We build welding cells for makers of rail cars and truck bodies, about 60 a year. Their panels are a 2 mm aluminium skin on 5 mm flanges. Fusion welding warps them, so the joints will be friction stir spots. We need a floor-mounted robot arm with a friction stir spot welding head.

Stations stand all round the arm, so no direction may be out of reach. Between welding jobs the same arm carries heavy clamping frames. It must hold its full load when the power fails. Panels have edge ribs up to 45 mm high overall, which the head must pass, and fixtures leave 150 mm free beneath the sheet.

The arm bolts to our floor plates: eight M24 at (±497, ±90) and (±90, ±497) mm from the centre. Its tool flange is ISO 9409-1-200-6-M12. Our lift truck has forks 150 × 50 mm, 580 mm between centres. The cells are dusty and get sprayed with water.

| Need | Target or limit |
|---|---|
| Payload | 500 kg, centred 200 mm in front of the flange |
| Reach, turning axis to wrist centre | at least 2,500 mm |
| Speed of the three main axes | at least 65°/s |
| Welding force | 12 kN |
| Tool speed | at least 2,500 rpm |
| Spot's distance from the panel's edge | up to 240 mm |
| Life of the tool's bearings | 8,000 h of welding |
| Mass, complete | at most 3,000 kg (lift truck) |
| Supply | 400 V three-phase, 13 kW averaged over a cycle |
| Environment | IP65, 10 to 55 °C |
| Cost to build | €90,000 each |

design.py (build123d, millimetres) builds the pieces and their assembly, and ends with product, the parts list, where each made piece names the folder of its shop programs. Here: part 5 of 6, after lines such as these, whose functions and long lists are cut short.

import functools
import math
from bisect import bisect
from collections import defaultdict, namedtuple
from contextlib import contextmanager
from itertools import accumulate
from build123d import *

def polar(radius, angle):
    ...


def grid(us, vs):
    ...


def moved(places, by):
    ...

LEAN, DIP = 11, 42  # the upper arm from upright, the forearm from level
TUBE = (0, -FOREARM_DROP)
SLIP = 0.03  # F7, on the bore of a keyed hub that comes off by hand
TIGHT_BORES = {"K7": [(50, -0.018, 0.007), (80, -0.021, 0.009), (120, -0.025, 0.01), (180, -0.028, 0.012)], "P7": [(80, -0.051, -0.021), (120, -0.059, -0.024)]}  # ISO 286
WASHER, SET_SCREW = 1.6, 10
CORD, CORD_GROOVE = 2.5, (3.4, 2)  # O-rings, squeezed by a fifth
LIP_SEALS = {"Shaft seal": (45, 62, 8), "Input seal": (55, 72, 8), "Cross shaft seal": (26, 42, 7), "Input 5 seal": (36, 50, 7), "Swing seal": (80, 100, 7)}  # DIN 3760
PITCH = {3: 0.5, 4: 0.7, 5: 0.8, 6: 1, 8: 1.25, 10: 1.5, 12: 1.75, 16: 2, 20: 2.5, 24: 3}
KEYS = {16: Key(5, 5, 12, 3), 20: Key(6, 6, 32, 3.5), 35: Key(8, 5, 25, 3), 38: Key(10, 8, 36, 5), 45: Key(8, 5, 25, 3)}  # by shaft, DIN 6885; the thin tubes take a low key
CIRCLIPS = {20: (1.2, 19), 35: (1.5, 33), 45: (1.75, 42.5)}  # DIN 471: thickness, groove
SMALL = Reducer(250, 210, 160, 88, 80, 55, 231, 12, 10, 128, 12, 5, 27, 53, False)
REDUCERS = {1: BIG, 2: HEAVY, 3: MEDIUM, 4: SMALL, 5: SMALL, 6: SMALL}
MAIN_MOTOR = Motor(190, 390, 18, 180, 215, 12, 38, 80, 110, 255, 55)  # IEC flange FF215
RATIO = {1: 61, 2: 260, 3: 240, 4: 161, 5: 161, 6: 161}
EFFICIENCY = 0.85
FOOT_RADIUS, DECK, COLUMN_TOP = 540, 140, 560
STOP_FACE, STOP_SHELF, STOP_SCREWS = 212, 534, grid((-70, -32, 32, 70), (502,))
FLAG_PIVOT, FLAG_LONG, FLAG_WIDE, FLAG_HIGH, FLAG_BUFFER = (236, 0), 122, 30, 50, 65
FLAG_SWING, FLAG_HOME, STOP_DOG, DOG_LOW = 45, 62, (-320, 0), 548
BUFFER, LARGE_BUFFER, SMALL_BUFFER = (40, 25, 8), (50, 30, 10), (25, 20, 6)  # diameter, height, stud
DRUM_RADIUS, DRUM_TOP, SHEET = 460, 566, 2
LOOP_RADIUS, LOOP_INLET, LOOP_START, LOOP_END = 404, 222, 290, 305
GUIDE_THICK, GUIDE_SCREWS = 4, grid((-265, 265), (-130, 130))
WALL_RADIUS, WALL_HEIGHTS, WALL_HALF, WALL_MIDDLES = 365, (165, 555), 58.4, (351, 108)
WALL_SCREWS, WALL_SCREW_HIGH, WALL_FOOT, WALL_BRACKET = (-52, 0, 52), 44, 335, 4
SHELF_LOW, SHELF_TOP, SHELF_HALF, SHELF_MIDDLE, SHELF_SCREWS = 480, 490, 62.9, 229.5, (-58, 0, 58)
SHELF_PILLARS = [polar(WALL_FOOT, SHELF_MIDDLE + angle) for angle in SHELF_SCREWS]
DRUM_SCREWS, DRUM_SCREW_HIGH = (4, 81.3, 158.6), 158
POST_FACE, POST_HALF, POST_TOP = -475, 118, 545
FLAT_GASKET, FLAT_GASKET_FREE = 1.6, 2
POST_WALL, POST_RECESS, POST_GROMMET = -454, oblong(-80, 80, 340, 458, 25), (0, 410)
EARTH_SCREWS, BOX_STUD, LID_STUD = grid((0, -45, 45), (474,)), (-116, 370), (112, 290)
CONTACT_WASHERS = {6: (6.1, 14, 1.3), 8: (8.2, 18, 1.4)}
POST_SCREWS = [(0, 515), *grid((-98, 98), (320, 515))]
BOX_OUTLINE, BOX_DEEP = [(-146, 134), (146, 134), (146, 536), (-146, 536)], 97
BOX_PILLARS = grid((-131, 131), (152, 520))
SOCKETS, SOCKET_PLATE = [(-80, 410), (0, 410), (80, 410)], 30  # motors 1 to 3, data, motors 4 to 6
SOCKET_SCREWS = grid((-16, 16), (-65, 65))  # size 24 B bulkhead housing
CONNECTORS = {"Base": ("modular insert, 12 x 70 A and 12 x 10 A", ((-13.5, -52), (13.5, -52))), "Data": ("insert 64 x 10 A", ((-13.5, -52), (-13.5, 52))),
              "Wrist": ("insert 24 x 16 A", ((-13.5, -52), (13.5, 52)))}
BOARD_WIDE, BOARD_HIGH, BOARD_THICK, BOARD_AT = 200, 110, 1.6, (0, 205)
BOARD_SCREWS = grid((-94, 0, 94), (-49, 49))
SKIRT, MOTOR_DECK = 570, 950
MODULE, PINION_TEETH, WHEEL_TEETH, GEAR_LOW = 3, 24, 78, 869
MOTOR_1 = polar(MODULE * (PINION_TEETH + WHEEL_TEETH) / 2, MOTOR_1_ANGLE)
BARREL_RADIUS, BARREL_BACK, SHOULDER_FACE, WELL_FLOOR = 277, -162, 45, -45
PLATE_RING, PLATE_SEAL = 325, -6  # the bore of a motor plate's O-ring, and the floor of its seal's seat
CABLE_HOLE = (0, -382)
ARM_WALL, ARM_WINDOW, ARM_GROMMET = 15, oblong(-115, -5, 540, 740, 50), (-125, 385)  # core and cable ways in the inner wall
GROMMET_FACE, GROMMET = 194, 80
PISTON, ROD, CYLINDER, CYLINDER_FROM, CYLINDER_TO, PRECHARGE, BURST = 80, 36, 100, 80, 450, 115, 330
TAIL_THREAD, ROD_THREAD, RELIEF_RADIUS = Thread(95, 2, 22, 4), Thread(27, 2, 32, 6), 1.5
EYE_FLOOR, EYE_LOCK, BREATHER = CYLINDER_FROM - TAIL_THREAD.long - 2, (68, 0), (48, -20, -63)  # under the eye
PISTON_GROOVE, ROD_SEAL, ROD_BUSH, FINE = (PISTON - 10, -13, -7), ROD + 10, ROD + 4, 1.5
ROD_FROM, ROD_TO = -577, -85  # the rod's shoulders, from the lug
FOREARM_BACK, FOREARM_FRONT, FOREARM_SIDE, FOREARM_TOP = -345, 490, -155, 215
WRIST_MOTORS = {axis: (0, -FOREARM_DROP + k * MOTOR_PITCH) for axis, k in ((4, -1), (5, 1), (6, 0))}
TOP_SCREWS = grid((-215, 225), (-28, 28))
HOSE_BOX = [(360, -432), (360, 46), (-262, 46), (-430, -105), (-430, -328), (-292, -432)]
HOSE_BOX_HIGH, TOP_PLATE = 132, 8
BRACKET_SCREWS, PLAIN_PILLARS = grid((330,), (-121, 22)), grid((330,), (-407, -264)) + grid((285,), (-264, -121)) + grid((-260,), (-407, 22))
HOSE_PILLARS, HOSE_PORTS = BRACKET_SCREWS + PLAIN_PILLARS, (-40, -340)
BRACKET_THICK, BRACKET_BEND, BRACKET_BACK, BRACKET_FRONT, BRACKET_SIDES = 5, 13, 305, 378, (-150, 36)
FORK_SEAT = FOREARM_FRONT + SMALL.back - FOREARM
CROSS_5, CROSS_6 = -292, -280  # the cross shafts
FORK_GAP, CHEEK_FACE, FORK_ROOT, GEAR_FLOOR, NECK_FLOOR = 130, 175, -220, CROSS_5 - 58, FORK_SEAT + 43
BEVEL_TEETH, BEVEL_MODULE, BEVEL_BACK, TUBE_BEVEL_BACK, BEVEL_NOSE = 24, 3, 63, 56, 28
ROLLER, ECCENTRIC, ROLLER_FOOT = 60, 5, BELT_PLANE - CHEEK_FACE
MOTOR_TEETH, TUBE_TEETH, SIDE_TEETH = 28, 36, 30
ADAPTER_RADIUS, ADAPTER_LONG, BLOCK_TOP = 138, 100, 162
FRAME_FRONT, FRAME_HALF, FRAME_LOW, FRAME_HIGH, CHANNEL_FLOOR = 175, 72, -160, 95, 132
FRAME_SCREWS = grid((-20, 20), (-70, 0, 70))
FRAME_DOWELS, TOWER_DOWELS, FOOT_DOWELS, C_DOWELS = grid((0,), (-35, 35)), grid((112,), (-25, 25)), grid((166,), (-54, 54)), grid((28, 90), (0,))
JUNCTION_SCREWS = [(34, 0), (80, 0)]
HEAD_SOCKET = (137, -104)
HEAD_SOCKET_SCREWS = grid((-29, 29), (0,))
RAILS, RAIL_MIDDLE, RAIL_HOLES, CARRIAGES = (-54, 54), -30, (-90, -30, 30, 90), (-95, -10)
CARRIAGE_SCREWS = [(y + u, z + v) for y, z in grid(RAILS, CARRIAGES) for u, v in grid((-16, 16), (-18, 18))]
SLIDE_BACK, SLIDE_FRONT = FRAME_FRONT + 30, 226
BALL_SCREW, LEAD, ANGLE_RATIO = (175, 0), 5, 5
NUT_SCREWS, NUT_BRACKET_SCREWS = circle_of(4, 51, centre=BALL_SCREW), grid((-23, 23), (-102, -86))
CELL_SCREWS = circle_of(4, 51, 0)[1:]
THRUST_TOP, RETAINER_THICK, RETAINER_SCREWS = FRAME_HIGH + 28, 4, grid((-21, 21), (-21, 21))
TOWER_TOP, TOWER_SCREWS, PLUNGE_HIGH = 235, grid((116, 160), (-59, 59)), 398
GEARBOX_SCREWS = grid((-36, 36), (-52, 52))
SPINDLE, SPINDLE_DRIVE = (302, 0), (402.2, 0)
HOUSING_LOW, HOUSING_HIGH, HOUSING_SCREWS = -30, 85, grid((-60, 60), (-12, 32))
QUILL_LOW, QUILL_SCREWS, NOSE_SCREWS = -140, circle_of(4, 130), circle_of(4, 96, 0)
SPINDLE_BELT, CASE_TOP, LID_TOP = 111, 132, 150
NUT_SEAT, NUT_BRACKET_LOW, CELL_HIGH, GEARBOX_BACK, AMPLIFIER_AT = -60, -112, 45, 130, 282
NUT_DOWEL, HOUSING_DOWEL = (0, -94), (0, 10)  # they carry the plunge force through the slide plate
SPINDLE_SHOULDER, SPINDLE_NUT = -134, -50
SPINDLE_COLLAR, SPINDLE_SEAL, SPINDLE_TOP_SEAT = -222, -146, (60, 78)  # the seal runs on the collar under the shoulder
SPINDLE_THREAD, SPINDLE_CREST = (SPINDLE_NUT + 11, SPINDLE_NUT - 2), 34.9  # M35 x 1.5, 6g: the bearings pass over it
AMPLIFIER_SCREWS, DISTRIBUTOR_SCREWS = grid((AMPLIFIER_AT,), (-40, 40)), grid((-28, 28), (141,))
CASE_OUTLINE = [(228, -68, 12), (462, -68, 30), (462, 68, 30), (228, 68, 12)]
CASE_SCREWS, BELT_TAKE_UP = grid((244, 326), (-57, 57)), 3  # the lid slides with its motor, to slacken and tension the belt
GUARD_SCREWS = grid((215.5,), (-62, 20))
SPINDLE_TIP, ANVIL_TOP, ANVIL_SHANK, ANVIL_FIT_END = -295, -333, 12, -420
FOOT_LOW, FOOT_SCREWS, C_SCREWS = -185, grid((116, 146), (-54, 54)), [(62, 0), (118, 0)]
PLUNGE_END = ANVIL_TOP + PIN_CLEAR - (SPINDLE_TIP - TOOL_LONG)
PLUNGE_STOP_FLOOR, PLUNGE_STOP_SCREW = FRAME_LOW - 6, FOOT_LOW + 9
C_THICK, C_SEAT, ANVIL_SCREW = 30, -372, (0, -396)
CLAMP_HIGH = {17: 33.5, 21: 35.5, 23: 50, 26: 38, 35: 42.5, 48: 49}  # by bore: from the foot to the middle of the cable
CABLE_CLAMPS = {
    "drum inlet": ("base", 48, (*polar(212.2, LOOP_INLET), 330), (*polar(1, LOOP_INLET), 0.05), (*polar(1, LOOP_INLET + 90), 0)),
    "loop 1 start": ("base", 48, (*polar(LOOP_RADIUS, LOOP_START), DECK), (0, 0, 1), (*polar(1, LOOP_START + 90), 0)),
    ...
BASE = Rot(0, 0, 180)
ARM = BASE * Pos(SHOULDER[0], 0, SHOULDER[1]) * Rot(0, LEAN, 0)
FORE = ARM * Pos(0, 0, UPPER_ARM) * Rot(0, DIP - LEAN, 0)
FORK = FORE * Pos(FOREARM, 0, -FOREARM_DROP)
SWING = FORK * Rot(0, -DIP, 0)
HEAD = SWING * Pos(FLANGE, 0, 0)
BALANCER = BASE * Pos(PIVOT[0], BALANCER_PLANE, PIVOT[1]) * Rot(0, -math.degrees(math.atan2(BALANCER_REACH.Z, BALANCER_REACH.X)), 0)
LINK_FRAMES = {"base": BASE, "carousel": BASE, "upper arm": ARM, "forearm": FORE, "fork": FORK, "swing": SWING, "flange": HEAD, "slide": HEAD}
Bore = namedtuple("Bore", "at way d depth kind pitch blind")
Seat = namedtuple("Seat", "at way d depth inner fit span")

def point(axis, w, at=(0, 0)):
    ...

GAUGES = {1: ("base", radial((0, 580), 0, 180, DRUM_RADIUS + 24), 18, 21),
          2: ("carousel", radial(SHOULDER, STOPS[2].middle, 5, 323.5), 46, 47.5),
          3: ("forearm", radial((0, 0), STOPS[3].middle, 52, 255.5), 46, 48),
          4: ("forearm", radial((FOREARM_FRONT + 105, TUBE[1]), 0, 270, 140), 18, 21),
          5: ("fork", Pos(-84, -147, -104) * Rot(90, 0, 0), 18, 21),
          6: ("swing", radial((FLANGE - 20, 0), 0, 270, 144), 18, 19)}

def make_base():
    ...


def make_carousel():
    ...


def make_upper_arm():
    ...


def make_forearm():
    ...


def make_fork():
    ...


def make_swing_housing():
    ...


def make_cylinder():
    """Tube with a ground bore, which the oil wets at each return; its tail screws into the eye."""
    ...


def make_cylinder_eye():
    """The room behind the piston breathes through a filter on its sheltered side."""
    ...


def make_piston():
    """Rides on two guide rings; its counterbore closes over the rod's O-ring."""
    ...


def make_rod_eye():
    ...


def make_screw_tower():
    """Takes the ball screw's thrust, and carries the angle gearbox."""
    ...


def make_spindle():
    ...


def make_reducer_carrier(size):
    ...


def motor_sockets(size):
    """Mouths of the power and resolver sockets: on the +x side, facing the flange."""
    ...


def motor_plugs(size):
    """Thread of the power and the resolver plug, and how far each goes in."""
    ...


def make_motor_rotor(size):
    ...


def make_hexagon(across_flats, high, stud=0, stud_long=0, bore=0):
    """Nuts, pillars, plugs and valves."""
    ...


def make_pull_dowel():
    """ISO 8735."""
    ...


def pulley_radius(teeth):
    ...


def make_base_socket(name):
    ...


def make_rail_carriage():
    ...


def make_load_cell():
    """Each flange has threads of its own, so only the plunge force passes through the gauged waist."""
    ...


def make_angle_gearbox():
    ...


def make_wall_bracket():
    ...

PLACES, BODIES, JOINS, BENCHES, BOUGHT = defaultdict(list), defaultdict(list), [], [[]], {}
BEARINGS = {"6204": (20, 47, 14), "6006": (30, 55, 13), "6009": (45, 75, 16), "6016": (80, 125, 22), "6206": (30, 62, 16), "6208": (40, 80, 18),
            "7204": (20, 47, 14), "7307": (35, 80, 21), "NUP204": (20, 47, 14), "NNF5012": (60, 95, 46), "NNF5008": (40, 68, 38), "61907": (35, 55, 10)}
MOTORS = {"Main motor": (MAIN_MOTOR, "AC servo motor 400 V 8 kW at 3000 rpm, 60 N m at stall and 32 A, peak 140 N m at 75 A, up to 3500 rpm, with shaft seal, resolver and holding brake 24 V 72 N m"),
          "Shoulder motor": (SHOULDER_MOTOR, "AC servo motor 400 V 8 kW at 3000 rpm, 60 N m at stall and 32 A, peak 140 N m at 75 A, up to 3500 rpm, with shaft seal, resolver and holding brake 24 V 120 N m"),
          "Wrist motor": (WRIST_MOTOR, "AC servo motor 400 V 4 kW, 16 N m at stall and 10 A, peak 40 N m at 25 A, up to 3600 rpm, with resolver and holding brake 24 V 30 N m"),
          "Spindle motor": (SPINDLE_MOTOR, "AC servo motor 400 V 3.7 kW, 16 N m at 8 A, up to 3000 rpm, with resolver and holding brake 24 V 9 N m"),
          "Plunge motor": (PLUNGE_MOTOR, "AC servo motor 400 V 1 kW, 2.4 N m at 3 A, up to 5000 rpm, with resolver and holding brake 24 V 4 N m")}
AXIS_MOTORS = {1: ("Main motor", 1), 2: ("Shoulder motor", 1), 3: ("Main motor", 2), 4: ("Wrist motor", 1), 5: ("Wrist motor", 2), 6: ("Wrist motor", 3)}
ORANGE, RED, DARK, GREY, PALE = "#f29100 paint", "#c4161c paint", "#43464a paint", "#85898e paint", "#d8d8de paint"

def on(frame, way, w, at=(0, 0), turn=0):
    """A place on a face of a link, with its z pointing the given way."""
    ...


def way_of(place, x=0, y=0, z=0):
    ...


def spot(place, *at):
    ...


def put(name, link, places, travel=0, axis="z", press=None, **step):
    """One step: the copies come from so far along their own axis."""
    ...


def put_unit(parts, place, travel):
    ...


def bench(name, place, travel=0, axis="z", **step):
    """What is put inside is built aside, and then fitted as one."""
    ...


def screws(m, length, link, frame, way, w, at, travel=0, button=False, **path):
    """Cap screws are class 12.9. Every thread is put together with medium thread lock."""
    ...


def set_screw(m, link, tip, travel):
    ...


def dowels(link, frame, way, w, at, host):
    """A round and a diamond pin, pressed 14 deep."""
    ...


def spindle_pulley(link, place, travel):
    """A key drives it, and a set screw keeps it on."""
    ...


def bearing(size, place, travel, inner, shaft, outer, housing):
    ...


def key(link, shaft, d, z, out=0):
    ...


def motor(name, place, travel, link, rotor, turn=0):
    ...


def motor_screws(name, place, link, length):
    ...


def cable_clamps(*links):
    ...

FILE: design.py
def build_head():
    put("Adapter", "flange", on(HEAD, "x", 0))
    put("Adapter block", "flange", HEAD, 30)
    screws(6, 20, "flange", HEAD, "z", ADAPTER_RADIUS + 10, JUNCTION_SCREWS)
    dowels("flange", HEAD, "x", ADAPTER_LONG, FRAME_DOWELS, "Adapter-1")
    put("Head frame", "flange", HEAD, 30, "x")
    screws(12, 40, "flange", HEAD, "x", ADAPTER_LONG + 18, FRAME_SCREWS)
    put("Rail", "flange", [HEAD * Pos(FRAME_FRONT, y, RAIL_MIDDLE) for y in RAILS], 20, "x")
    screws(5, 20, "flange", HEAD, "x", FRAME_FRONT + 9, grid(RAILS, [RAIL_MIDDLE + z for z in RAIL_HOLES]))
    for z in CARRIAGES:
        put("Rail carriage", "slide", [HEAD * Pos(FRAME_FRONT, y, z) for y in RAILS], 240)
    line = on(HEAD, "z", 0, BALL_SCREW)
    dowels("flange", HEAD, "z", FRAME_HIGH, TOWER_DOWELS, "Head frame-1")
    with bench("plunge drive", HEAD, path=[way_of(HEAD, z=12), way_of(HEAD, x=110)]):
        tower = put("Screw tower", "flange", HEAD)
        for z in (14, 0):
            bearing("7204", line * Pos(0, 0, FRAME_HIGH + z), -40, "ball screw", "Ball screw-1", "flange", tower)
        put("Bearing retainer", "flange", on(line, "-z", FRAME_HIGH), 10)
        screws(5, 12, "flange", line, "-z", FRAME_HIGH - RETAINER_THICK, RETAINER_SCREWS)
        put_unit([("Ball screw", "ball screw", Pos()), ("Ball nut", "slide", Pos(0, 0, NUT_SEAT + CELL_HIGH))], line, -100)
        put("Lock nut", "ball screw", line * Pos(0, 0, THRUST_TOP), 120)
        coupling = put("Coupling", "ball screw", line * Pos(0, 0, 188), 90)
        put("Load cell", "slide", line * Pos(0, 0, NUT_SEAT), -90)
        screws(6, 20, "slide", HEAD, "z", NUT_SEAT + CELL_HIGH + 10, NUT_SCREWS)
        put("Nut bracket", "slide", HEAD, -60)
        screws(6, 60, "slide", line, "-z", NUT_BRACKET_LOW, CELL_SCREWS)
    screws(10, 50, "flange", HEAD, "z", FRAME_HIGH + 30, TOWER_SCREWS)
    place = on(HEAD, "x", BALL_SCREW[0] - GEARBOX_BACK, (0, PLUNGE_HIGH), 180)
    top = line * Pos(0, 0, TOWER_TOP)
    _, output, _ = put_unit([("Angle gearbox", "flange", Pos()), ("Angle gearbox output", "ball screw", Pos()), ("Angle gearbox input", "plunge rotor", top.inverse() * place)], top, 60)
    screws(6, 20, "flange", top, "z", 10, GEARBOX_SCREWS, 220)
    JOINS.extend([coupling, shaft, "press"] for shaft in ("Ball screw-1", output))  # clamp hubs, tightened through the tower's window
    motor("Plunge motor", place, -40, "flange", "plunge rotor")
    motor_screws("Plunge motor", place, "flange", 25)
    with bench("slide plate", HEAD, 20, "x"):
        plate = put("Slide plate", "slide", HEAD)
        put("Dowel 16x28", "slide", [on(HEAD, "x", SLIDE_BACK - 14, NUT_DOWEL), on(HEAD, "x", SLIDE_FRONT - 14, HOUSING_DOWEL)], 40, press=plate)
    screws(5, 20, "slide", HEAD, "x", SLIDE_BACK + 15, CARRIAGE_SCREWS)
    screws(8, 25, "slide", HEAD, "x", SLIDE_BACK + 11, NUT_BRACKET_SCREWS)
    put("Rail guard", "slide", on(HEAD, "-y", 79 + SHEET), -10)
    screws(5, 12, "slide", HEAD, "y", 79 + SHEET, GUARD_SCREWS)
    put("Spindle housing", "slide", HEAD, 20, "x")
    screws(10, 80, "slide", HEAD, "x", SLIDE_FRONT + 62, HOUSING_SCREWS)
    line = on(HEAD, "z", 0, SPINDLE)
    shaft = line * Rot(0, 0, -90)
    with bench("spindle", line, -180):
        spindle = put("Spindle", "spindle", shaft)
        for z in range(SPINDLE_SHOULDER, SPINDLE_NUT, BEARINGS["7307"][2]):
            bearing("7307", line * Pos(0, 0, z), 280, "spindle", spindle, "slide", "Quill-1")
        put("Spindle nut", "spindle", shaft * Pos(0, 0, SPINDLE_NUT), 240)
        put("Quill", "slide", line, 280)
        bearing("6206", line * Pos(0, 0, SPINDLE_TOP_SEAT[0]), 80, "spindle", spindle, "slide", "Quill-1")
        key("spindle", shaft, 20, SPINDLE_BELT)
    screws(8, 80, "slide", line, "-z", HOUSING_LOW - 65, QUILL_SCREWS)
    with bench("nose", line, -170):
        nose = put("Nose", "slide", line)
        put("Shaft seal", "slide", line * Pos(0, 0, SPINDLE_SEAL), 16, press=nose)
    screws(6, 60, "slide", line, "-z", QUILL_LOW - 50, NOSE_SCREWS)
    put("Welding tool", "spindle", shaft * Pos(0, 0, SPINDLE_TIP), -30)
    set_screw(8, "spindle", on(shaft, "-y", -4, (0, SPINDLE_TIP + 12)), 12)
    put("Belt case", "slide", HEAD, 60)
    spindle_pulley("spindle", shaft * Pos(0, 0, SPINDLE_BELT), 50)
    put("Spindle belt", "slide", line * Pos(0, 0, SPINDLE_BELT), 50)
    place = on(HEAD, "-z", LID_TOP, SPINDLE_DRIVE, -90)
    with bench("spindle motor", HEAD, 50):
        put("Belt case lid", "slide", HEAD)
        motor("Spindle motor", place, -70, "slide", "spindle rotor", -90)
        motor_screws("Spindle motor", place, "slide", 35)
        spindle_pulley("spindle rotor", on(HEAD, "-z", SPINDLE_BELT, SPINDLE_DRIVE, 180), 45)
    put("Washer M8", "slide", [on(HEAD, "z", LID_TOP, at) for at in CASE_SCREWS], 10)
    screws(8, 80, "slide", HEAD, "z", LID_TOP + WASHER, CASE_SCREWS)
    put_unit([("Force amplifier", "slide", Pos()), ("Amplifier hood", "slide", Pos())], HEAD * Pos(AMPLIFIER_AT, 0, LID_TOP), 20)
    screws(6, 20, "slide", HEAD, "z", LID_TOP + 10, AMPLIFIER_SCREWS)
    put("Sensor distributor", "slide", HEAD * Pos(CASE_OUTLINE[1][0], 0, 0), 20, "x")
    screws(5, 20, "slide", HEAD, "x", CASE_OUTLINE[1][0] + 13, DISTRIBUTOR_SCREWS)
    place = on(HEAD, "-y", -FRAME_HALF, HEAD_SOCKET)
    put("Head socket", "flange", place, 20)
    screws(5, 20, "flange", place, "z", 10, HEAD_SOCKET_SCREWS)
    dowels("flange", HEAD, "-z", FRAME_LOW, FOOT_DOWELS, "Head frame-1")
    with bench("C-frame", HEAD, -60):
        put("C-frame", "flange", HEAD)
        put("Anvil", "flange", line, 100)
        set_screw(8, "flange", on(line, "x", (ANVIL_SHANK - SLIP) / 2, ANVIL_SCREW), 14)
        dowels("flange", HEAD, "z", FOOT_LOW, C_DOWELS, "C-frame-1")
        with bench("foot plate", HEAD, 20):
            put("Foot plate", "flange", HEAD)
            put("Shim pack", "flange", on(HEAD, "z", FRAME_LOW, BALL_SCREW), 10)
            put("Plunge stop", "flange", on(HEAD, "z", 0, BALL_SCREW), 10)
            screws(8, 25, "flange", HEAD, "-z", PLUNGE_STOP_SCREW, [BALL_SCREW])
        screws(16, 30, "flange", HEAD, "z", FOOT_LOW + 8, C_SCREWS)
    screws(16, 40, "flange", HEAD, "-z", FRAME_LOW - 16, FOOT_SCREWS)


def earth_stud(sheet, place, thick):
    """It is clinched into bare metal, and the coat is masked round it."""
    put("Earth stud", "base", place, -20, press=sheet)
    put("Contact washer M6", "base", place * Pos(0, 0, thick), 20)
    put("Earth nut", "base", place * Pos(0, 0, thick + CONTACT_WASHERS[6][2]), 20)


def wall_brackets(middle, angles, foot, screw, path):
    wall = BASE * Rot(0, 0, middle)
    put("Wall bracket", "base", [wall * Rot(0, 0, angle) * Pos(0, 0, foot) for angle in angles], path=path)
    screws(10, screw, "base", wall, "z", foot + WALL_BRACKET, [polar(WALL_FOOT, angle) for angle in angles], path=[way_of(BASE, z=screw + 2), *path])


def build_loop_channel():
    put("Shelf pillar", "base", [on(BASE, "z", DECK + GUIDE_THICK, at) for at in SHELF_PILLARS], path=[way_of(BASE, z=55), way_of(BASE, y=-700)])
    put("Loop shelf", "base", BASE * Pos(0, 0, SHELF_LOW), path=[way_of(BASE, z=4), way_of(BASE, y=-700)])
    wall_brackets(SHELF_MIDDLE, SHELF_SCREWS, SHELF_TOP, 25, [way_of(BASE, x=40), way_of(BASE, y=-700)])
    for name, middle, way_out, angles, foot in [("Loop rail", SHELF_MIDDLE, 255, SHELF_SCREWS, SHELF_TOP), *[("Loop wall", middle, middle, WALL_SCREWS, DECK + GUIDE_THICK) for middle in WALL_MIDDLES]]:
        put(name, "base", BASE * Rot(0, 0, middle), path=[way_of(BASE, z=13), way_of(BASE, *polar(600, way_out))])
        for angle in angles:
            screws(6, 16, "base", BASE * Rot(0, 0, middle + angle), "x", WALL_RADIUS, [(0, foot + WALL_SCREW_HIGH)], button=True)


def build_covers():
    cable_clamps("carousel", "upper arm", "forearm", "flange", "slide")
    put("Cable grommet", "upper arm", on(ARM, "-y", GROMMET_FACE, ARM_GROMMET), 30, press="Upper arm-1")
    plate = FORE * Pos(0, 0, FOREARM_TOP)
    with bench("top plate", plate, 40):
        put("Top plate", "forearm", plate)
        put("Long pillar", "forearm", [on(plate, "z", TOP_PLATE, at) for at in HOSE_PILLARS], 10)
        screws(6, 16, "forearm", plate, "-z", 0, PLAIN_PILLARS, button=True)
        put("Hose bracket", "forearm", plate, -10)
        screws(6, 20, "forearm", plate, "-z", -BRACKET_THICK, BRACKET_SCREWS)
    screws(10, 25, "forearm", plate, "z", TOP_PLATE, TOP_SCREWS)
    roof = plate * Pos(0, 0, TOP_PLATE + HOSE_BOX_HIGH) * Rot(180, 0, 0)
    with bench("hose box", plate, 150):
        put("Hose box", "forearm", roof)
        ports = [on(roof, "x", HOSE_BOX[0][0] + 2 * SHEET, (-y, 62)) for y in HOSE_PORTS]
        put("Hose port", "forearm", ports[0], 20)
        put("Port plug", "forearm", ports[1], 20)
        put("Port nut", "forearm", [port * Pos(0, 0, -SHEET - 6) for port in ports], -12)
    screws(6, 16, "forearm", roof, "-z", 0, [(x, -y) for x, y in HOSE_PILLARS], button=True)
    put("Post grommet", "base", on(BASE, "x", POST_WALL + 14, POST_GROMMET), 24, press="Base-1")
    box = on(BASE, "-x", POST_FACE)
    put("Post gasket", "base", box * Pos(0, 0, -(FLAT_GASKET + FLAT_GASKET_FREE) / 2), 20)
    with bench("connector box", box, 40):
        put("Connector box", "base", box)
        for k, at in enumerate(BOX_OUTLINE):
            JOINS.append([put("Seam sealer", "base", on(box, "z", 0, at, 180 + 90 * k), in_place="poured"), "Connector box-1", "glue"])
        put("Standoff", "base", [box * Pos(*at) for at in moved(BOARD_SCREWS, BOARD_AT)], -16, press="Connector box-1")
        earth_stud("Connector box-1", box * Pos(*BOX_STUD), SHEET)
        put("Short pillar", "base", [on(box, "z", SHEET, at) for at in BOX_PILLARS], 90)
        screws(6, 16, "base", box, "-z", 0, BOX_PILLARS, button=True)
        put("Resolver board", "base", box * Pos(*BOARD_AT, 12), 80)
        screws(4, 8, "base", box, "z", 12 + BOARD_THICK, moved(BOARD_SCREWS, BOARD_AT))
    screws(8, 16, "base", box, "z", SHEET, POST_SCREWS)
    put("Contact washer M8", "base", [on(box, "z", -FLAT_GASKET, at) for at in EARTH_SCREWS], 20)
    put("Earth screw", "base", [on(box, "z", CONTACT_WASHERS[8][2] - FLAT_GASKET, at) for at in EARTH_SCREWS], 20)
    lid = box * Pos(0, 0, BOX_DEEP)
    sockets = {name: lid * Pos(*at, 3 + FLAT_GASKET + SOCKET_PLATE) for name, at in zip(CONNECTORS, SOCKETS)}
    with bench("connector lid", lid, 45):
        JOINS.append([put("Connector lid", "base", lid), put("Lid gasket", "base", lid, -10), "glue"])
        earth_stud("Connector lid-1", on(lid, "-z", 3, LID_STUD), 3)
        put("Socket gasket", "base", lid * Pos(0, 0, 3 + (FLAT_GASKET - FLAT_GASKET_FREE) / 2), 10)
        put("Socket plate", "base", lid * Pos(0, 0, 3 + FLAT_GASKET), 10)
        for name, place in sockets.items():
            put(f"{name} socket", "base", place, 10)
        screws(4, 45, "base", lid, "-z", 0, [p for at in SOCKETS for p in moved(SOCKET_SCREWS, at)])
    screws(6, 16, "base", lid, "z", 3, BOX_PILLARS, button=True)
    for name, place in sockets.items():
        put(f"{name} plug", "base", place, 30)
    for hand in (-1, 1):
        put("Drum cover", "base", BASE * Rot(0, 0, hand * DRUM_SCREWS[1]), 500, "x")
        for angle in DRUM_SCREWS:
            screws(6, 16, "base", BASE * Rot(0, 0, hand * angle), "x", DRUM_RADIUS, [(0, DRUM_SCREW_HIGH)], button=True)


# ================================================================ parts list and motion
IRON, CAST_ALUMINIUM, ALUMINIUM, STEEL, ALLOY_STEEL, MILD, SHEET_STEEL = (
    "ductile iron", "aluminium A356", "aluminium 6061-T6", "steel C45", "alloy steel 42CrMo4", "structural steel S355", "steel DC01")
SHEET_ALUMINIUM, PLASTIC, TOOL_STEEL, SHAFT_STEEL, RUBBER = "aluminium 5052-H32", "acetal (POM)", "tool steel H13", "hardened shaft steel", "rubber EPDM"
MADE = [(IRON, ORANGE, "Base, Carousel, Upper arm, Fork"),
        (CAST_ALUMINIUM, ORANGE, "Forearm, Swing housing, Side cover"),
        (ALUMINIUM, ORANGE, "Motor plate, Back plate, Wrist housing, Gear cover, Socket plate"),
        (SHEET_STEEL, ORANGE, "Connector box, Connector lid, Window cover"),
        (SHEET_STEEL, "#53555a paint", "Drum cover, Loop wall, Loop rail, Hose box, Rail guard"),
        (RUBBER, "black rubber", "Post gasket, Socket gasket, Window gasket"),
        (SHEET_ALUMINIUM, PALE, "Top plate"),
        (MILD, PALE, "Hose bracket"),
        ("case-hardening steel 16MnCr5", "grey steel", "Pinion, Centre gear"),
        (PLASTIC, "#2e3033 plastic", "Hose clamp, Loop guide, Loop shelf"),
        ("FR4", "green plastic", "Resolver board"),
        (MILD, DARK, "Manifold, Slide plate"),
        (ALLOY_STEEL, DARK, "Rod eye, Foot plate, C-frame"),  # bought quenched and tempered
        (MILD, "blackened steel", "Bearing retainer, Stop bracket"),
        (MILD, "#6c717a paint", "Cylinder, Cylinder eye"),
        (IRON, DARK, "Gland"),
        (STEEL, "blackened steel", "Pivot spacer, Lug spacer, Plunge stop"),
        (ALLOY_STEEL, "chrome", "Piston rod"),
        (ALLOY_STEEL, "grey steel", "Lug pin"),
        (ALLOY_STEEL, "blackened steel", "Tool flange, Pivot pin, Stop flag"),
        (ALLOY_STEEL, "bright steel", "Pulley shaft, Drive tube 4, Drive tube 5, Cross shaft, Input shaft 5, Input shaft 6, Spindle"),
        (STEEL, "bright steel", "Bearing cartridge, Bearing sleeve, Piston"),
        (SHAFT_STEEL, "bright steel", "Drive shaft 6"),
        (ALUMINIUM, GREY, "Flange ring, Belt case lid"),
        (ALUMINIUM, RED, "Adapter, Adapter block, Head frame, Spindle housing"),
        (ALUMINIUM, DARK, "Screw tower, Nut bracket"),
        (ALUMINIUM, "aluminium", "Quill, Nose, Belt case, Gear cap"),
        (TOOL_STEEL, "grey steel", "Welding tool, Anvil")]  # hot-work steel, which keeps 50 HRC at the heat of the weld


def thread(male, d, pitch, start, end, axis="z", at=(0, 0)):
    return {"male": male, "d": d, "pitch": pitch, "from": list(point(axis, start, at)), "to": list(point(axis, end, at))}


def tapped_holes(make, *sizes):
    return [{"male": False, "d": f.d, "pitch": f.pitch, "from": list(f.at), "to": list(f.at + f.way * f.depth)}
            for f in make.features(*sizes) if isinstance(f, Bore) and f.kind == "tap"]


def buy(name, sold_as, material="steel", finish="grey steel", **more):
    BOUGHT[name] = {"bought": sold_as, "material": material, "finish": finish, **more}


def parts_list():
    """Without "grams", a bought piece weighs what its solid does."""
    for axis, name, torque in ((1, "Reducer 1", 11000), (2, "Reducer 2", 13500), (3, "Reducer 3", 10000), (4, "Wrist reducer", 2800)):
        sold_as = f"cycloidal reducer size {REDUCERS[axis].flange}, {RATIO[axis]}:1, {torque} N m, with angular contact main bearings"
        for part in ("case", "carrier", "input", "disc", "crank", "main bearing"):
            buy(f"{name} {part}", sold_as, finish="blackened steel" if part == "case" else "bright steel")
        buy(f"{name} seal", sold_as, "rubber FKM", "brown rubber")
        BOUGHT[f"O-ring {REDUCERS[axis].body}"] = {"bought": f"ORING {REDUCERS[axis].body}x{CORD}"}
    BOUGHT["Wrist reducer carrier"]["threads"] = tapped_holes(make_reducer_carrier, SMALL)
    for name, (_, sold_as) in MOTORS.items():
        buy(f"{name} housing", sold_as, "aluminium", DARK)
        for part, finish in (("rotor", "bright steel"), ("stator", "copper"), ("brake", "blackened steel"), ("resolver", "brass")):
            buy(f"{name} {part}", sold_as, finish=finish)
    BOUGHT["Main motor rotor"]["threads"] = tapped_holes(make_motor_rotor, MAIN_MOTOR)
    for name, teeth, bore in (("Pulley", SIDE_TEETH, 20), ("Spindle pulley", SIDE_TEETH, 20), ("Motor pulley", MOTOR_TEETH, 20), ("Tube 4 pulley", TUBE_TEETH, 45), ("Tube 5 pulley", TUBE_TEETH, 35)):
        buy(name, f"timing pulley HTD 8M, {teeth} teeth, 30 mm belt, one flange, bore {bore} F7 with keyway {KEYS[bore].wide}")
    BOUGHT["Spindle pulley"]["threads"] = [thread(False, 6, 1, pulley_radius(SIDE_TEETH), 9, "y")]
    for name in ("Roller", "Roller hub", "Motor roller", "Motor roller hub"):
        buy(name, f"belt tension roller {ROLLER} x 32 on a sealed ball bearing, hub {ECCENTRIC} eccentric" + (" with a hexagon of 30" if "Motor" in name else ""))
    for name, length in (("Motor belt", 600), ("Wrist belt 5", 840), ("Wrist belt 6", 816), ("Spindle belt", 440)):
        buy(name, f"timing belt HTD 8M, 8 mm pitch, 30 wide, endless, {length} long", "rubber", "black rubber", flexible=True, grams=round(0.143 * length))
    for name, bore in (("Bevel gear", 20), ("Tube bevel gear", 35)):
        buy(name, f"hardened mitre gear, module {BEVEL_MODULE}, {BEVEL_TEETH} teeth, bore {bore} F7 with keyway {KEYS[bore].wide}")
    buy("Eye cap", "end cap seal 95 x 8, NBR", "rubber NBR", "#6c717a plastic")
    buy("Sealing cap", "end cap seal 62 x 8, NBR", "rubber NBR", "black rubber")
    for name, (shaft, bore, wide) in LIP_SEALS.items():
        buy(name, f"rotary shaft seal {shaft} x {bore} x {wide}, FKM", "rubber FKM", "brown rubber")
    for name, sold_as in (("Piston seal", "piston seal 80 x 70 x 5 with back-up ring, 400 bar"), ("Rod seal", "rod seal 36 x 46 x 7 with back-up ring, 400 bar"), ("Wiper", "rod wiper seal 36 x 46 x 7")):
        buy(name, sold_as + ", polyurethane", "TPU", "#2a6fb0 plastic")
    buy("Guide ring", f"PTFE-bronze piston guide strip 9.7 x 1.5, cut for a bore of {PISTON}", "PTFE", "#6b4a2b plastic", flexible=True)
    buy("Guide bush", "wrapped bush, PTFE-lined, 36 x 40 x 20", finish="bronze")
    buy("Needle bearing", "sealed drawn cup needle bearing HK2016-2RS, 20 x 26 x 16", "bearing steel", "bright steel")
    for d, (thick, floor) in CIRCLIPS.items():
        buy(f"Circlip {d}", f"shaft circlip DIN 471 {d} x {thick}, groove {floor} x {thick + 0.1:g}", "spring steel", "blackened steel", flexible=True)
    for bore in (32, 76, 83, PLATE_RING):
        BOUGHT[f"O-ring {bore}"] = {"bought": f"ORING {bore}x{CORD}"}
    for bore in {clamp[1] for clamp in CABLE_CLAMPS.values()}:
        buy(f"Cable clamp {bore}", f"hinged cable clamp {bore} on a post, M10", "PA6", "black plastic", threads=[thread(True, 10, 1.5, 0, -12)])
    for name, length in (("Long pillar", HOSE_BOX_HIGH - SHEET), ("Short pillar", BOX_DEEP - SHEET)):
        buy(name, f"hexagon standoff M6 x {length}, tapped both ends", finish="zinc steel", threads=tapped_holes(make_hexagon, 13, length, 0, 0, 6))
    pillar = SHELF_LOW - DECK - GUIDE_THICK
    buy("Shelf pillar", f"hexagon standoff M10 x {pillar}, male and female", finish="zinc steel", threads=[thread(True, 10, 1.5, 0, -16), thread(False, 10, 1.5, pillar, pillar - 16)])
    buy("Wall bracket", f"angle bracket 55 x 40 x 30 x {WALL_BRACKET}, the long leg tapped M6", finish="zinc steel", threads=tapped_holes(make_wall_bracket))
    for name in ("Rail", "Rail carriage"):
        buy(name, "profile rail and carriage 20, standard, 240 long, 17.8 kN", finish="ground steel")
    BOUGHT["Rail carriage"]["threads"] = tapped_holes(make_rail_carriage)
    buy("Ball screw", "ball screw and nut 25 x 5, thread 195 long, 16.9 kN", threads=[thread(True, 25, LEAD, -100, FRAME_HIGH), thread(True, 20, 1, THRUST_TOP - 1, 150)])
    buy("Ball nut", BOUGHT["Ball screw"]["bought"], threads=[thread(False, 25, LEAD, -41, 10)])
    buy("Lock nut", "bearing lock nut KM4, M20 x 1", threads=[thread(False, 20, 1, 0, 6)])
    buy("Spindle nut", "bearing lock nut KM7, M35 x 1.5", threads=[thread(False, 35, FINE, 0, 8)])
    for name, sold_as in (("Spacer 35", "ground spacer ring 35 x 41 x 8"), ("Shim pack", "shim rings DIN 988 20 x 28, 1 in all"), ("Stop dog", "hardened parallel pin 40 m6 x 100"),
                          ("Diamond pin", "diamond locating pin 8 x 24, hardened and ground, shank p6"), ("Carrier diamond pin", "diamond locating pin 12 x 24, hardened and ground, shank p6"),
                          ("Support ring", "support ring DIN 988 S 40 x 50 x 2.5"), ("Large washer M12", "extra large washer ISO 7094, 13.5 x 44 x 4")):
        buy(name, sold_as)
    buy("Pull dowel", "hardened parallel pin ISO 8735 12 m6 x 50, with an M6 thread for the puller", threads=tapped_holes(make_pull_dowel))
    buy("Large diamond pin", "diamond locating pin 12 x 50, hardened and ground, shank p6, with an M6 thread for the puller", threads=BOUGHT["Pull dowel"]["threads"])
    buy("Load cell", "through-hole load cell 20 kN", finish="stainless steel", threads=tapped_holes(make_load_cell))
    buy("Coupling", "backlash-free jaw coupling 40 x 56, bores 16, 17 N m", "aluminium", "red plastic")
    buy("Angle gearbox", f"right-angle planetary gearbox size 90, {ANGLE_RATIO}:1", "aluminium", GREY, threads=tapped_holes(make_angle_gearbox))
    for name in ("Angle gearbox input", "Angle gearbox output"):
        buy(name, BOUGHT["Angle gearbox"]["bought"])
    buy("Force amplifier", "strain gauge amplifier 24 V 2 W, 0 to 10 V, IP65", "aluminium", PALE, grams=600)
    buy("Amplifier hood", BOUGHT["Force amplifier"]["bought"], "PA6", "black plastic", grams=450)
    buy("Sensor distributor", "sensor distributor box, 4 x M12", "PA6", "#43464a plastic")
    for m, (bore, outside, thick) in CONTACT_WASHERS.items():
        buy(f"Contact washer M{m}", f"serrated conical contact washer {bore} x {outside} x {thick}", "spring steel", "zinc steel")
    buy("Large washer M6", "large washer ISO 7093, 6.4 x 18 x 1.6", finish="zinc steel")
    for name, size in (("Key", KEYS[20]), ("Low key", KEYS[35])):
        buy(name, f"parallel key DIN 6885 A {size.wide} x {size.high} x {size.long}")
    for name, (d, high, stud) in (("Stop buffer", BUFFER), ("Flag buffer", LARGE_BUFFER), ("Wrist buffer", SMALL_BUFFER)):
        buy(name, f"polyurethane stop buffer {d} x {high} on a steel plate, stud M{stud}", finish="#b8620a plastic", grams=round(d * d * high / 600), threads=[thread(True, stud, PITCH[stud], 0, -2 * stud)])
    buy("Shoulder screw", f"shoulder screw ISO 7379 25 x {FLAG_HIGH}, M20", finish="blackened steel", threads=[thread(True, 20, 2.5, 0, -27)])
    for pin in {gauge[2] for gauge in GAUGES.values()}:
        buy(f"Zeroing cartridge {pin}", f"mastering gauge cartridge M12 x 1.5 with cap, feeler pin {pin} long", finish="brass", threads=[thread(True, 12, FINE, 0, -9)])
    buy("Seam sealer", "polyurethane seam sealant", "rubber", "#f29100 plastic")
    buy("Oil plug", "magnetic oil plug DIN 909 M12 x 1.5, sealing in its taper thread", finish="zinc steel", threads=[thread(True, 12, FINE, 0, -9)])
    buy("Cable grommet", "slit cable grommet 80 x 35", "rubber EPDM", "black rubber")
    buy("Post grommet", "split cable entry seal 80, IP65, with a sealing hole for each of 12 cables", "rubber EPDM", "black rubber")
    buy("Lid gasket", "self-adhesive closed-cell sealing strip 9 x 6", "EPDM foam", "black rubber")
    buy("Accumulator pad", "self-adhesive rubber pad 30 x 40 x 12", "rubber NBR", "black rubber")
    buy("Head socket", "heavy-duty modular connector 10 B, surface housing with lid", "aluminium", GREY, grams=380)
    buy("Accumulator", f"diaphragm accumulator 2.8 l, {BURST} bar, nitrogen at {PRECHARGE} bar, NBR, M24 x 1.5 with sealing ring", finish="#6c717a paint", grams=12500, threads=[thread(True, 24, 1.5, 0, -13)])
    buy("Pressure gauge", "back-entry pressure gauge 50, 400 bar, M12 x 1.5 with sealing ring", grams=150, threads=[thread(True, 12, 1.5, 0, -11)])
    buy("Fill valve", "hydraulic fill valve 400 bar, M12 x 1.5 with sealing ring", finish="zinc steel", threads=[thread(True, 12, 1.5, 0, -11)])
    buy("Bursting disc", f"bursting disc plug {BURST} bar, M12 x 1.5 with sealing ring", finish="brass", threads=[thread(True, 12, 1.5, 0, -11)])
    buy("Breather", "breather filter M12 x 1.5 with sealing ring, oil-repellent membrane, IP67, 120 l/min", finish="stainless steel", threads=[thread(True, 12, FINE, 0, -9)])
    buy("Brass-tipped set screw", f"set screw M8 x {SET_SCREW} with a brass pad", finish="blackened steel", threads=[thread(True, 8, PITCH[8], 0, -SET_SCREW)])
    buy("Gallery plug", "screw plug M20 x 1.5 with sealing ring", finish="blackened steel", threads=[thread(True, 20, 1.5, 0, -11)])
    for code, (name, (insert, _)) in enumerate(CONNECTORS.items(), 1):
        sold_as = f"heavy-duty connector 24 B, bulkhead housing and side-entry hood with latch, {insert}, code pins in position {code}"
        buy(f"{name} socket", sold_as, "aluminium", DARK, grams=420, threads=tapped_holes(make_base_socket, name))
        buy(f"{name} plug", sold_as, "aluminium", PALE, grams=520)
    buy("Hose port", "conduit gland M64 x 1.5", "PA6", "black plastic", threads=[thread(True, 64, 1.5, 0, -10)])
    buy("Port plug", "blanking plug M64 x 1.5", "PA6", "black plastic", threads=[thread(True, 64, 1.5, 0, -10)])
    buy("Port nut", "gland lock nut M64 x 1.5", "PA6", "black plastic", threads=[thread(False, 64, 1.5, 0, 6)])
    for name, sold_as in (("Dowel 8x24", "ISO2338 8x24"), ("Dowel 12x24", "ISO2338 12x24"), ("Dowel 16x28", "ISO2338 16x28"), ("Standoff", "STANDOFF M4x12"), ("Washer M8", "ISO7089 M8"),
                          ("Bolt M10x65", "ISO4017 M10x65"), ("Earth screw", "ISO4762 M8x16"), ("Earth stud", "STUD M6x16"), ("Earth nut", "ISO4032 M6")):
        BOUGHT[name] = {"bought": sold_as}
    made = {name: {"folder": name.lower().replace(" ", "_").replace("-", "_"), "material": material, "finish": finish}
            for material, finish, names in MADE for name in names.split(", ")}
    for name, size, ends in (("Piston rod", ROD_THREAD, ((ROD_FROM, -1), (ROD_TO, 1))), ("Cylinder", TAIL_THREAD, ((CYLINDER_FROM, -1),))):
        made[name]["threads"] = [thread(True, size.d, size.pitch, shoulder + side * size.long, shoulder + side * size.relief) for shoulder, side in ends]
    made["Cylinder"]["threads"] += tapped_holes(make_cylinder)
    made["Cylinder eye"]["threads"] = [thread(False, *TAIL_THREAD[:2], CYLINDER_FROM, EYE_FLOOR + TAIL_THREAD.relief, "x"), *tapped_holes(make_cylinder_eye)]
    made["Spindle"]["threads"] = [thread(True, 35, FINE, *SPINDLE_THREAD), *tapped_holes(make_spindle)]
    made["Piston"]["threads"], made["Rod eye"]["threads"] = tapped_holes(make_piston), tapped_holes(make_rod_eye)
    return {**made, **BOUGHT}

def tolerances():
    """Registers are H7, the seats of bearings K7, and those in the counterbalance's eyes P7."""
    def band(fit, d):
        return next([round(round(d) + limit - d, 3) for limit in limits] for up_to, *limits in TIGHT_BORES[fit] if d <= up_to) if fit in TIGHT_BORES else fit

    def seats(make):
        return {"features": [{"at": list(f.at + f.way * min(f.depth - 2, 20)), "d": f.d, "size": band(f.fit, f.d)} for f in make.features() if isinstance(f, Seat) and f.fit]}

    housings = {"Base": make_base, "Carousel": make_carousel, "Upper arm": make_upper_arm, "Forearm": make_forearm, "Fork": make_fork, "Swing housing": make_swing_housing,
                "Cylinder eye": make_cylinder_eye, "Rod eye": make_rod_eye, "Screw tower": make_screw_tower}
    return {name: seats(make) for name, make in housings.items()}


def joint(name, link, moves, place, span=None, kind="hinge"):
    return {"name": name, "type": kind, "on": link, "moves": moves, "at": spot(place), "axis": way_of(place, z=1), **({"range": list(span)} if span else {})}


def joints():
    """Ranges are the controller's, less the angle at which each axis stands."""
    # A5 has the bare arm's range; the controller narrows it where this head's plunge motor or C-frame would meet the wrist
    # The plunge ends on its stop, with the pin clear of the anvil even if no work lies between them.
    axes = [joint("A1", "base", "carousel", on(BASE, "z", COLUMN_TOP + 90), (-185, 185)),
            joint("A2", "carousel", "upper arm", on(ARM, "y", 115), (-40 - LEAN, 110 - LEAN)),
            joint("A3", "upper arm", "forearm", on(FORE, "y", 280), (-190 + LEAN - DIP, 54 + LEAN - DIP)),
            joint("A4", "forearm", "fork", on(FORK, "x", FORK_SEAT - 45), (-350, 350)),
            joint("A5", "fork", "swing", on(FORK, "y", 0), (DIP - 120, DIP + 120)),
            joint("A6", "swing", "flange", on(SWING, "x", 210), (-350, 350)),
            joint("plunge", "flange", "slide", on(HEAD, "z", -50, BALL_SCREW), (PLUNGE_END, 42.5), "slide"),
            joint("spindle", "slide", "spindle", on(HEAD, "z", 0, SPINDLE)),
            joint("stop flag", "base", "stop flag", on(BASE, "z", STOP_SHELF + 20, FLAG_PIVOT), (-FLAG_SWING, FLAG_SWING)),
            joint("balancer swing", "carousel", "cylinder", on(BALANCER, "y", 0), (-15, 17)),
            joint("balancer stroke", "cylinder", "rod", on(BALANCER, "x", CYLINDER_TO), (-4, 306), "slide")]
    shafts = [("input 1", "carousel", on(BASE, "z", GEAR_LOW)), ("rotor 1", "carousel", on(BASE, "z", MOTOR_DECK, MOTOR_1)),
              ("rotor 2", "carousel", on(ARM, "y", WELL_FLOOR)), ("rotor 3", "forearm", on(FORE, "y", FOREARM_SIDE)),
              ("tube 4", "forearm", on(FORE, "x", 0, TUBE)), ("rotor 4", "forearm", on(FORE, "x", FOREARM_BACK, WRIST_MOTORS[4])),
              ("input 5", "swing", on(SWING, "-y", -FORK_GAP)), ("cross shaft 5", "fork", on(FORK, "-y", -FORK_GAP, (CROSS_5, 0))),
              ("tube 5", "fork", on(FORK, "-x", GEAR_FLOOR)), ("rotor 5", "forearm", on(FORE, "-x", FOREARM_BACK, WRIST_MOTORS[5])),
              ("input 6", "swing", on(SWING, "x", 100)), ("transfer shaft", "swing", on(SWING, "y", FORK_GAP)),
              ("cross shaft 6", "fork", on(FORK, "y", FORK_GAP, (CROSS_6, 0))), ("rotor 6", "fork", on(FORK, "x", FORK_ROOT)),
              ("ball screw", "flange", on(HEAD, "z", FRAME_HIGH, BALL_SCREW)), ("plunge rotor", "flange", on(HEAD, "x", 0, (0, PLUNGE_HIGH))),
              ("spindle rotor", "slide", on(HEAD, "z", LID_TOP, SPINDLE_DRIVE))]
    shafts += [(f"motor roller {axis}", "forearm", place) for axis, place in enumerate(PLACES["Motor roller"], 4)]
    shafts += [(f"roller {axis}", "fork", place) for axis, place in enumerate(PLACES["Roller"], 5)]
    return axes + [joint(name, link, name, place) for name, link, place in shafts]


def couples():
    """Mitre gears and wrist reducers run in grease, as does reducer 3; the gears of axes 1 and 2 run in oil."""
    # Turning A4 or A5 also turns the shafts behind it, which the controller cancels; here each shaft follows its own axis
    def geared(follows, drive, ratio, *between, **more):
        return {"follows": follows, "drive": drive, "ratio": ratio, "between": list(between), **more}

    def belted(follows, drive, belt, *between):
        return {"follows": follows, "drive": drive, "between": list(between), "belt": belt}

    rolled = [("motor roller 4", "rotor 4", "Motor belt-1", "Motor roller-1", "Motor pulley-1"), ("motor roller 5", "rotor 5", "Motor belt-2", "Motor roller-2", "Motor pulley-2"),
              ("roller 5", "cross shaft 5", "Wrist belt 5-1", "Roller-1", "Pulley-1"), ("roller 6", "cross shaft 6", "Wrist belt 6-1", "Roller-2", "Pulley-3")]
    return [geared("input 1", "A1", -RATIO[1], "Reducer 1 input-1", "Reducer 1 carrier-1", unit=True),
            geared("rotor 1", "input 1", -WHEEL_TEETH / PINION_TEETH, "Pinion-1", "Centre gear-1"),
            geared("rotor 2", "A2", RATIO[2], "Reducer 2 input-1", "Reducer 2 carrier-1", unit=True),
            geared("rotor 3", "A3", -RATIO[3], "Reducer 3 input-1", "Reducer 3 carrier-1", unit=True),
            geared("tube 4", "A4", RATIO[4], "Wrist reducer input-1", "Wrist reducer carrier-1", unit=True),
            belted("rotor 4", "tube 4", "Motor belt-1", "Motor pulley-1", "Tube 4 pulley-1"),
            geared("input 5", "A5", RATIO[5], "Wrist reducer input-2", "Wrist reducer carrier-2", unit=True),
            belted("cross shaft 5", "input 5", "Wrist belt 5-1", "Pulley-1", "Pulley-2"),
            geared("tube 5", "cross shaft 5", -1, "Tube bevel gear-1", "Bevel gear-1"),
            belted("rotor 5", "tube 5", "Motor belt-2", "Motor pulley-2", "Tube 5 pulley-1"),
            geared("input 6", "A6", RATIO[6], "Wrist reducer input-3", "Wrist reducer carrier-3", unit=True),
            geared("transfer shaft", "input 6", -1, "Bevel gear-5", "Bevel gear-4"),
            belted("cross shaft 6", "transfer shaft", "Wrist belt 6-1", "Pulley-3", "Pulley-4"),
            geared("rotor 6", "cross shaft 6", -1, "Bevel gear-3", "Bevel gear-2"),
            geared("ball screw", "plunge", -360 / LEAD, "Ball screw-1", "Ball nut-1", unit=True),
            geared("plunge rotor", "ball screw", ANGLE_RATIO, "Angle gearbox input-1", "Angle gearbox output-1", unit=True),
            belted("spindle rotor", "spindle", "Spindle belt-1", "Spindle pulley-2", "Spindle pulley-1"),
            *[{**belted(*roller), "crossed": True} for roller in rolled]]


def drives():
    """Rated is what a drive holds, and gives at low speed; the top speeds are for moves of seconds."""
    def drive(axis, name, number, rated, peak, ratio, speed, **more):
        return {"joint": axis, "by": [f"{name} stator-{number}", f"{name} rotor-{number}"], "rated": round(rated * ratio * EFFICIENCY),
                "peak": round(peak * ratio * EFFICIENCY), "speed": speed, "brake": True, **more}

    belt = TUBE_TEETH / MOTOR_TEETH
    return [drive("A1", *AXIS_MOTORS[1], 50, 130, RATIO[1] * WHEEL_TEETH / PINION_TEETH, 90),
            drive("A2", *AXIS_MOTORS[2], 60, 140, RATIO[2], 80),  # the counterbalance takes about half of the weight's moment
            drive("A3", *AXIS_MOTORS[3], 49, 100, RATIO[3], 75),  # held to the reducer's rating
            drive("A4", *AXIS_MOTORS[4], 16, 40, RATIO[4] * belt, 90),
            drive("A5", *AXIS_MOTORS[5], 16, 40, (RATIO[5] - 1) * belt, 83, **{"with": "A4"}),
            drive("A6", *AXIS_MOTORS[6], 16, 40, RATIO[6], 130, **{"with": "A4"}),  # and with A5
            drive("plunge", "Plunge motor", 1, 2.3, 3.7, ANGLE_RATIO * 2000 * math.pi / LEAD, 80),
            drive("spindle", "Spindle motor", 1, 16, 48, 1, 18000)]


SHOW = [{"move": {"plunge": 42, "A2": -22, "A3": -12, "A5": 25}, "seconds": 1},
        {"move": {"A1": 60, "A2": 20, "A3": -45, "A4": 60, "A5": 70, "A6": -60}, "seconds": 1.6},
        {"move": {"plunge": -5, "spindle": 1440}, "seconds": 1},
        {"move": {"plunge": 42, "spindle": 2880}, "seconds": 0.8},
        {"move": {"A1": 0, "A2": 0, "A3": 0, "A4": 0, "A5": 0, "A6": 0}, "seconds": 1.5},
        {"move": {"plunge": 0, "spindle": 4320}, "seconds": 0.8}]


# ================================================================ wiring
# Rails, all from the cabinet, whose two-channel stop circuit removes the torque and drops the brakes:
#   400 V three-phase, one inverter an axis: 32 A, and 75 A for 2 s, to motors 1 to 3 (socket 1); 10 A, and 25 A for 2 s, to motors 4 to 6 (socket 3).
#     Each core is listed with what its axis draws without end: holding the rated load at full reach, or axis 1's r.m.s. at full duty.
#   Earth: a core to each motor's housing, a lead from socket 1 to a screw of its own in the base, and a strap from the base to the box and to its lid
#   24 V brakes, up to 1.5 A each: two cores in each motor cable
#   24 V, 0.5 A (socket 2): the resolver board, which makes 9 V and 3.3 V and reads one resolver on each of J1 to J6
#   Head socket, for the welding cabinet's hose pack: 400 V 8 A spindle, 400 V 3 A plunge, their brakes and resolvers,
#   24 V 1 A for the force amplifier (which feeds the load cell) and the sensor distributor
POWER_CORES = [("U", "black"), ("V", "brown"), ("PE", "green-yellow"), ("BRAKE_P", "red 1 mm2"), ("BRAKE_N", "blue 1 mm2"), ("W", "grey")]
MOTOR_CABLES = {1.5: 10, 6: 16, 10: 19}  # four cores of so many mm2 and a brake pair: diameter
SIGNAL_COLOURS = ["brown", "white", "blue", "black", "grey", "pink", "green"]
RESOLVER_CABLE = "0.25 screened twisted-pair robot cable"  # three pairs; a seventh core is the screen's drain wire


def socket(copy, kind, place, **more):
    """A plug or lead that comes out along the place's z."""
    return {"on": copy, "by": kind, "at": spot(place), "out": way_of(place, z=1), **more}


def motor_ends(label, name, number):
    place, copy = PLACES[f"{name} housing"][number - 1], f"{name} housing-{number}"
    return {f"{label} {use}": socket(copy, f"M{plug[0]} {pins}", place * Pos(*mouth), keyed=f"{use} insert, lead labelled {label}")
            for use, pins, mouth, plug in zip(("power", "resolver"), (6, 7), motor_sockets(MOTORS[name][0]), motor_plugs(MOTORS[name][0]))}


def clamp_holds(*links):
    holds, count = {}, defaultdict(int)
    for name, (link, bore, foot, stands, runs) in CABLE_CLAMPS.items():
        place = LINK_FRAMES[link] * Plane(foot, runs, stands).location
        count[bore] += 1
        if link in links:
            holds[name] = {"by": f"Cable clamp {bore}-{count[bore]}", "at": spot(place, 0, 0, CLAMP_HIGH[bore]), "along": way_of(place, x=1)}
    return holds


def breakout(frame, at, along):
    return {"at": spot(frame, *at), "along": way_of(frame, *Vector(along).normalized())}


def signal_cable(start, end, nets, first=1, kind="0.25 screened robot cable", amps=0.1):
    return {"kind": f"{len(nets)}x{kind}", "from": start, "to": end,
            "cores": [[net, str(first + k), str(1 + k), SIGNAL_COLOURS[k], amps] for k, net in enumerate(nets)]}


def power_cable(start, label, section, amps, first):
    return {"kind": f"6x{section} screened robot cable 600 V", "d": MOTOR_CABLES[section], "from": start, "to": f"{label} power",
            "cores": [[f"{label}_{net}", str(first + k), str(1 + k), colour, 1.5 if "BRAKE" in net else 0 if net == "PE" else amps] for k, (net, colour) in enumerate(POWER_CORES)]}


def earth_lug(name, m, number, out):
    """The lug lies on the bare metal, under the contact washer."""
    face = PLACES[f"Contact washer M{m}"][number - 1]
    return {"on": f"{name}-{number}", "by": f"ring M{m}", "at": spot(face), "out": out, "row": way_of(face, z=1)}


def earth_straps():
    return [{"name": f"{name} earth", "after": "Earth screw-1", "runs": [["base", length, "stud"]], "wires": [["PE", "base.1", "stud.1", "10 mm2 green-yellow flex"]],
             "ends": {"base": earth_lug("Earth screw", 8, k + 2, way_of(BASE, z=-1)), "stud": earth_lug("Earth stud", 6, k + 1, way_of(BASE, z=1))}}
            for k, (name, length) in enumerate((("Box", 140), ("Lid", 290)))]


def arm_harness():
    grommet = PLACES["Cable grommet"][0]
    ends = {end: socket(f"{name} socket-1", "lead", PLACES[f"{name} socket"][0] * Pos(0, 0, 20) * Rot(180, 0, 0), keyed=f"{insert}, and code pins")
            for end, (name, (insert, _)) in zip(("main supply", "data", "wrist supply"), CONNECTORS.items())}
    ends["main supply"].update(by="screw", row=[0, 0, 1], pitch=5)  # axial screw contacts, wired after threading
    data = {"name": "Data", "after": "@connector box", "ends": {"data": ends.pop("data"), "board": {"board": "Resolver board-1", "ref": "J7"}},
            "runs": [["board", 255, "data"]], "cables": [signal_cable("board", "data", ["GND", "RS485_A", "+24V", "RS485_B"], kind="0.25 screened twisted-pair cable", amps=0.5)]}
    holds = {**clamp_holds("base", "carousel", "upper arm", "forearm"),
             "loop 2 end": {"by": "Cable grommet-1", "at": spot(grommet, 0, 0, -6), "along": way_of(grommet, z=-1)},
             "post": {"by": "Post grommet-1", "at": spot(PLACES["Post grommet"][0], 0, 0, -3), "along": way_of(BASE, x=1)},
             "carousel": breakout(BASE, (-18, -325, 690), (-0.1, 0.4, 1)),
             "M3": breakout(FORE, (-135, -290, -50), (0.3, -1, 0.55))}
    loop_1 = [spot(BASE, *polar(LOOP_RADIUS, LOOP_START + a), z) for a, z in ((45, 175), (90, 175), (130, 180), (155, 352), (130, 522), (90, 525), (50, 525))]
    # The loops of axes 2 and 3 stand off the links, as their full ranges need
    loop_2 = [spot(BASE, *p) for p in ((-70, -250, 1150), (-20, -180, 1400), (200, -80, 1480), (400, 50, 1460))]
    loop_3 = [spot(ARM, *p) for p in ((-295, 170, 770), (-450, 165, 920), (-450, 160, 1110), (-310, 160, 1200))]
    braided = [["post", 340, "drum inlet", 465, "loop 1 start"],
               ["loop 1 end", 390, spot(BASE, *CABLE_HOLE, 600), "carousel", 205, "loop 2 start",
                1390, *loop_2, "loop 2 end", 650, spot(ARM, -80, 350, 410), spot(ARM, 25, 320, 480), spot(ARM, -20, 215, 570),
                "loop 3 start", 1280, *loop_3, "loop 3 end", 345, spot(FORE, 20, 70, -290), "elbow"],
               ["carousel", 315, "motor 1"], ["carousel", 460, "motor 2"], ["elbow", 430, "M3"], ["elbow", 280, "motors 5 and 6"]]
    ends["earth"] = earth_lug("Earth screw", 8, 1, way_of(BASE, y=0.8, z=-0.6))
    runs, cables = [["main supply", 250, "earth"], ["main supply", 246, "post"], ["wrist supply", 246, "post"], *({"via": via, "cover": "braid"} for via in braided)], []
    runs.append({"via": ["loop 1 start", 2170, *loop_1, "loop 1 end"], "cover": "spiral"})
    for axis, fork, to_board, to_power, to_resolver in ((1, "motor 1", 200, 380, 410), (2, "motor 2", 195, 310, 295), (3, "M3", 190, 113, 165),
                                                        (4, "elbow", 190, 465, 450), (5, "motors 5 and 6", 195, 425, 390), (6, "motors 5 and 6", 200, 325, 315)):
        label = f"M{axis}"
        supply, section, amps = ("main supply", *((6, 17), (10, 29), (10, 26))[axis - 1]) if axis < 4 else ("wrist supply", 1.5, 10)
        ends.update({**motor_ends(label, *AXIS_MOTORS[axis]), f"J{axis}": {"board": "Resolver board-1", "ref": f"J{axis}", "keyed": f"lead labelled {label}"}})
        runs += [[f"J{axis}", to_board, "post"], [fork, to_power, f"{label} power"], [fork, to_resolver, f"{label} resolver"]]
        cables += [power_cable(supply, label, section, amps, 1 + 6 * ((axis - 1) % 3)),
                   signal_cable(f"J{axis}", f"{label} resolver", ["EXC_P", "EXC_N", f"COS{axis}_N", f"COS{axis}_P", f"SIN{axis}_N", f"SIN{axis}_P", "GND"], kind=RESOLVER_CABLE)]
    return [{"name": "Arm", "after": "Earth screw-1", "ends": ends, "holds": holds, "runs": runs, "cables": cables,
             "wires": [["PE", "main supply.19", "earth.1", "10 mm2 green-yellow"]]}, data]
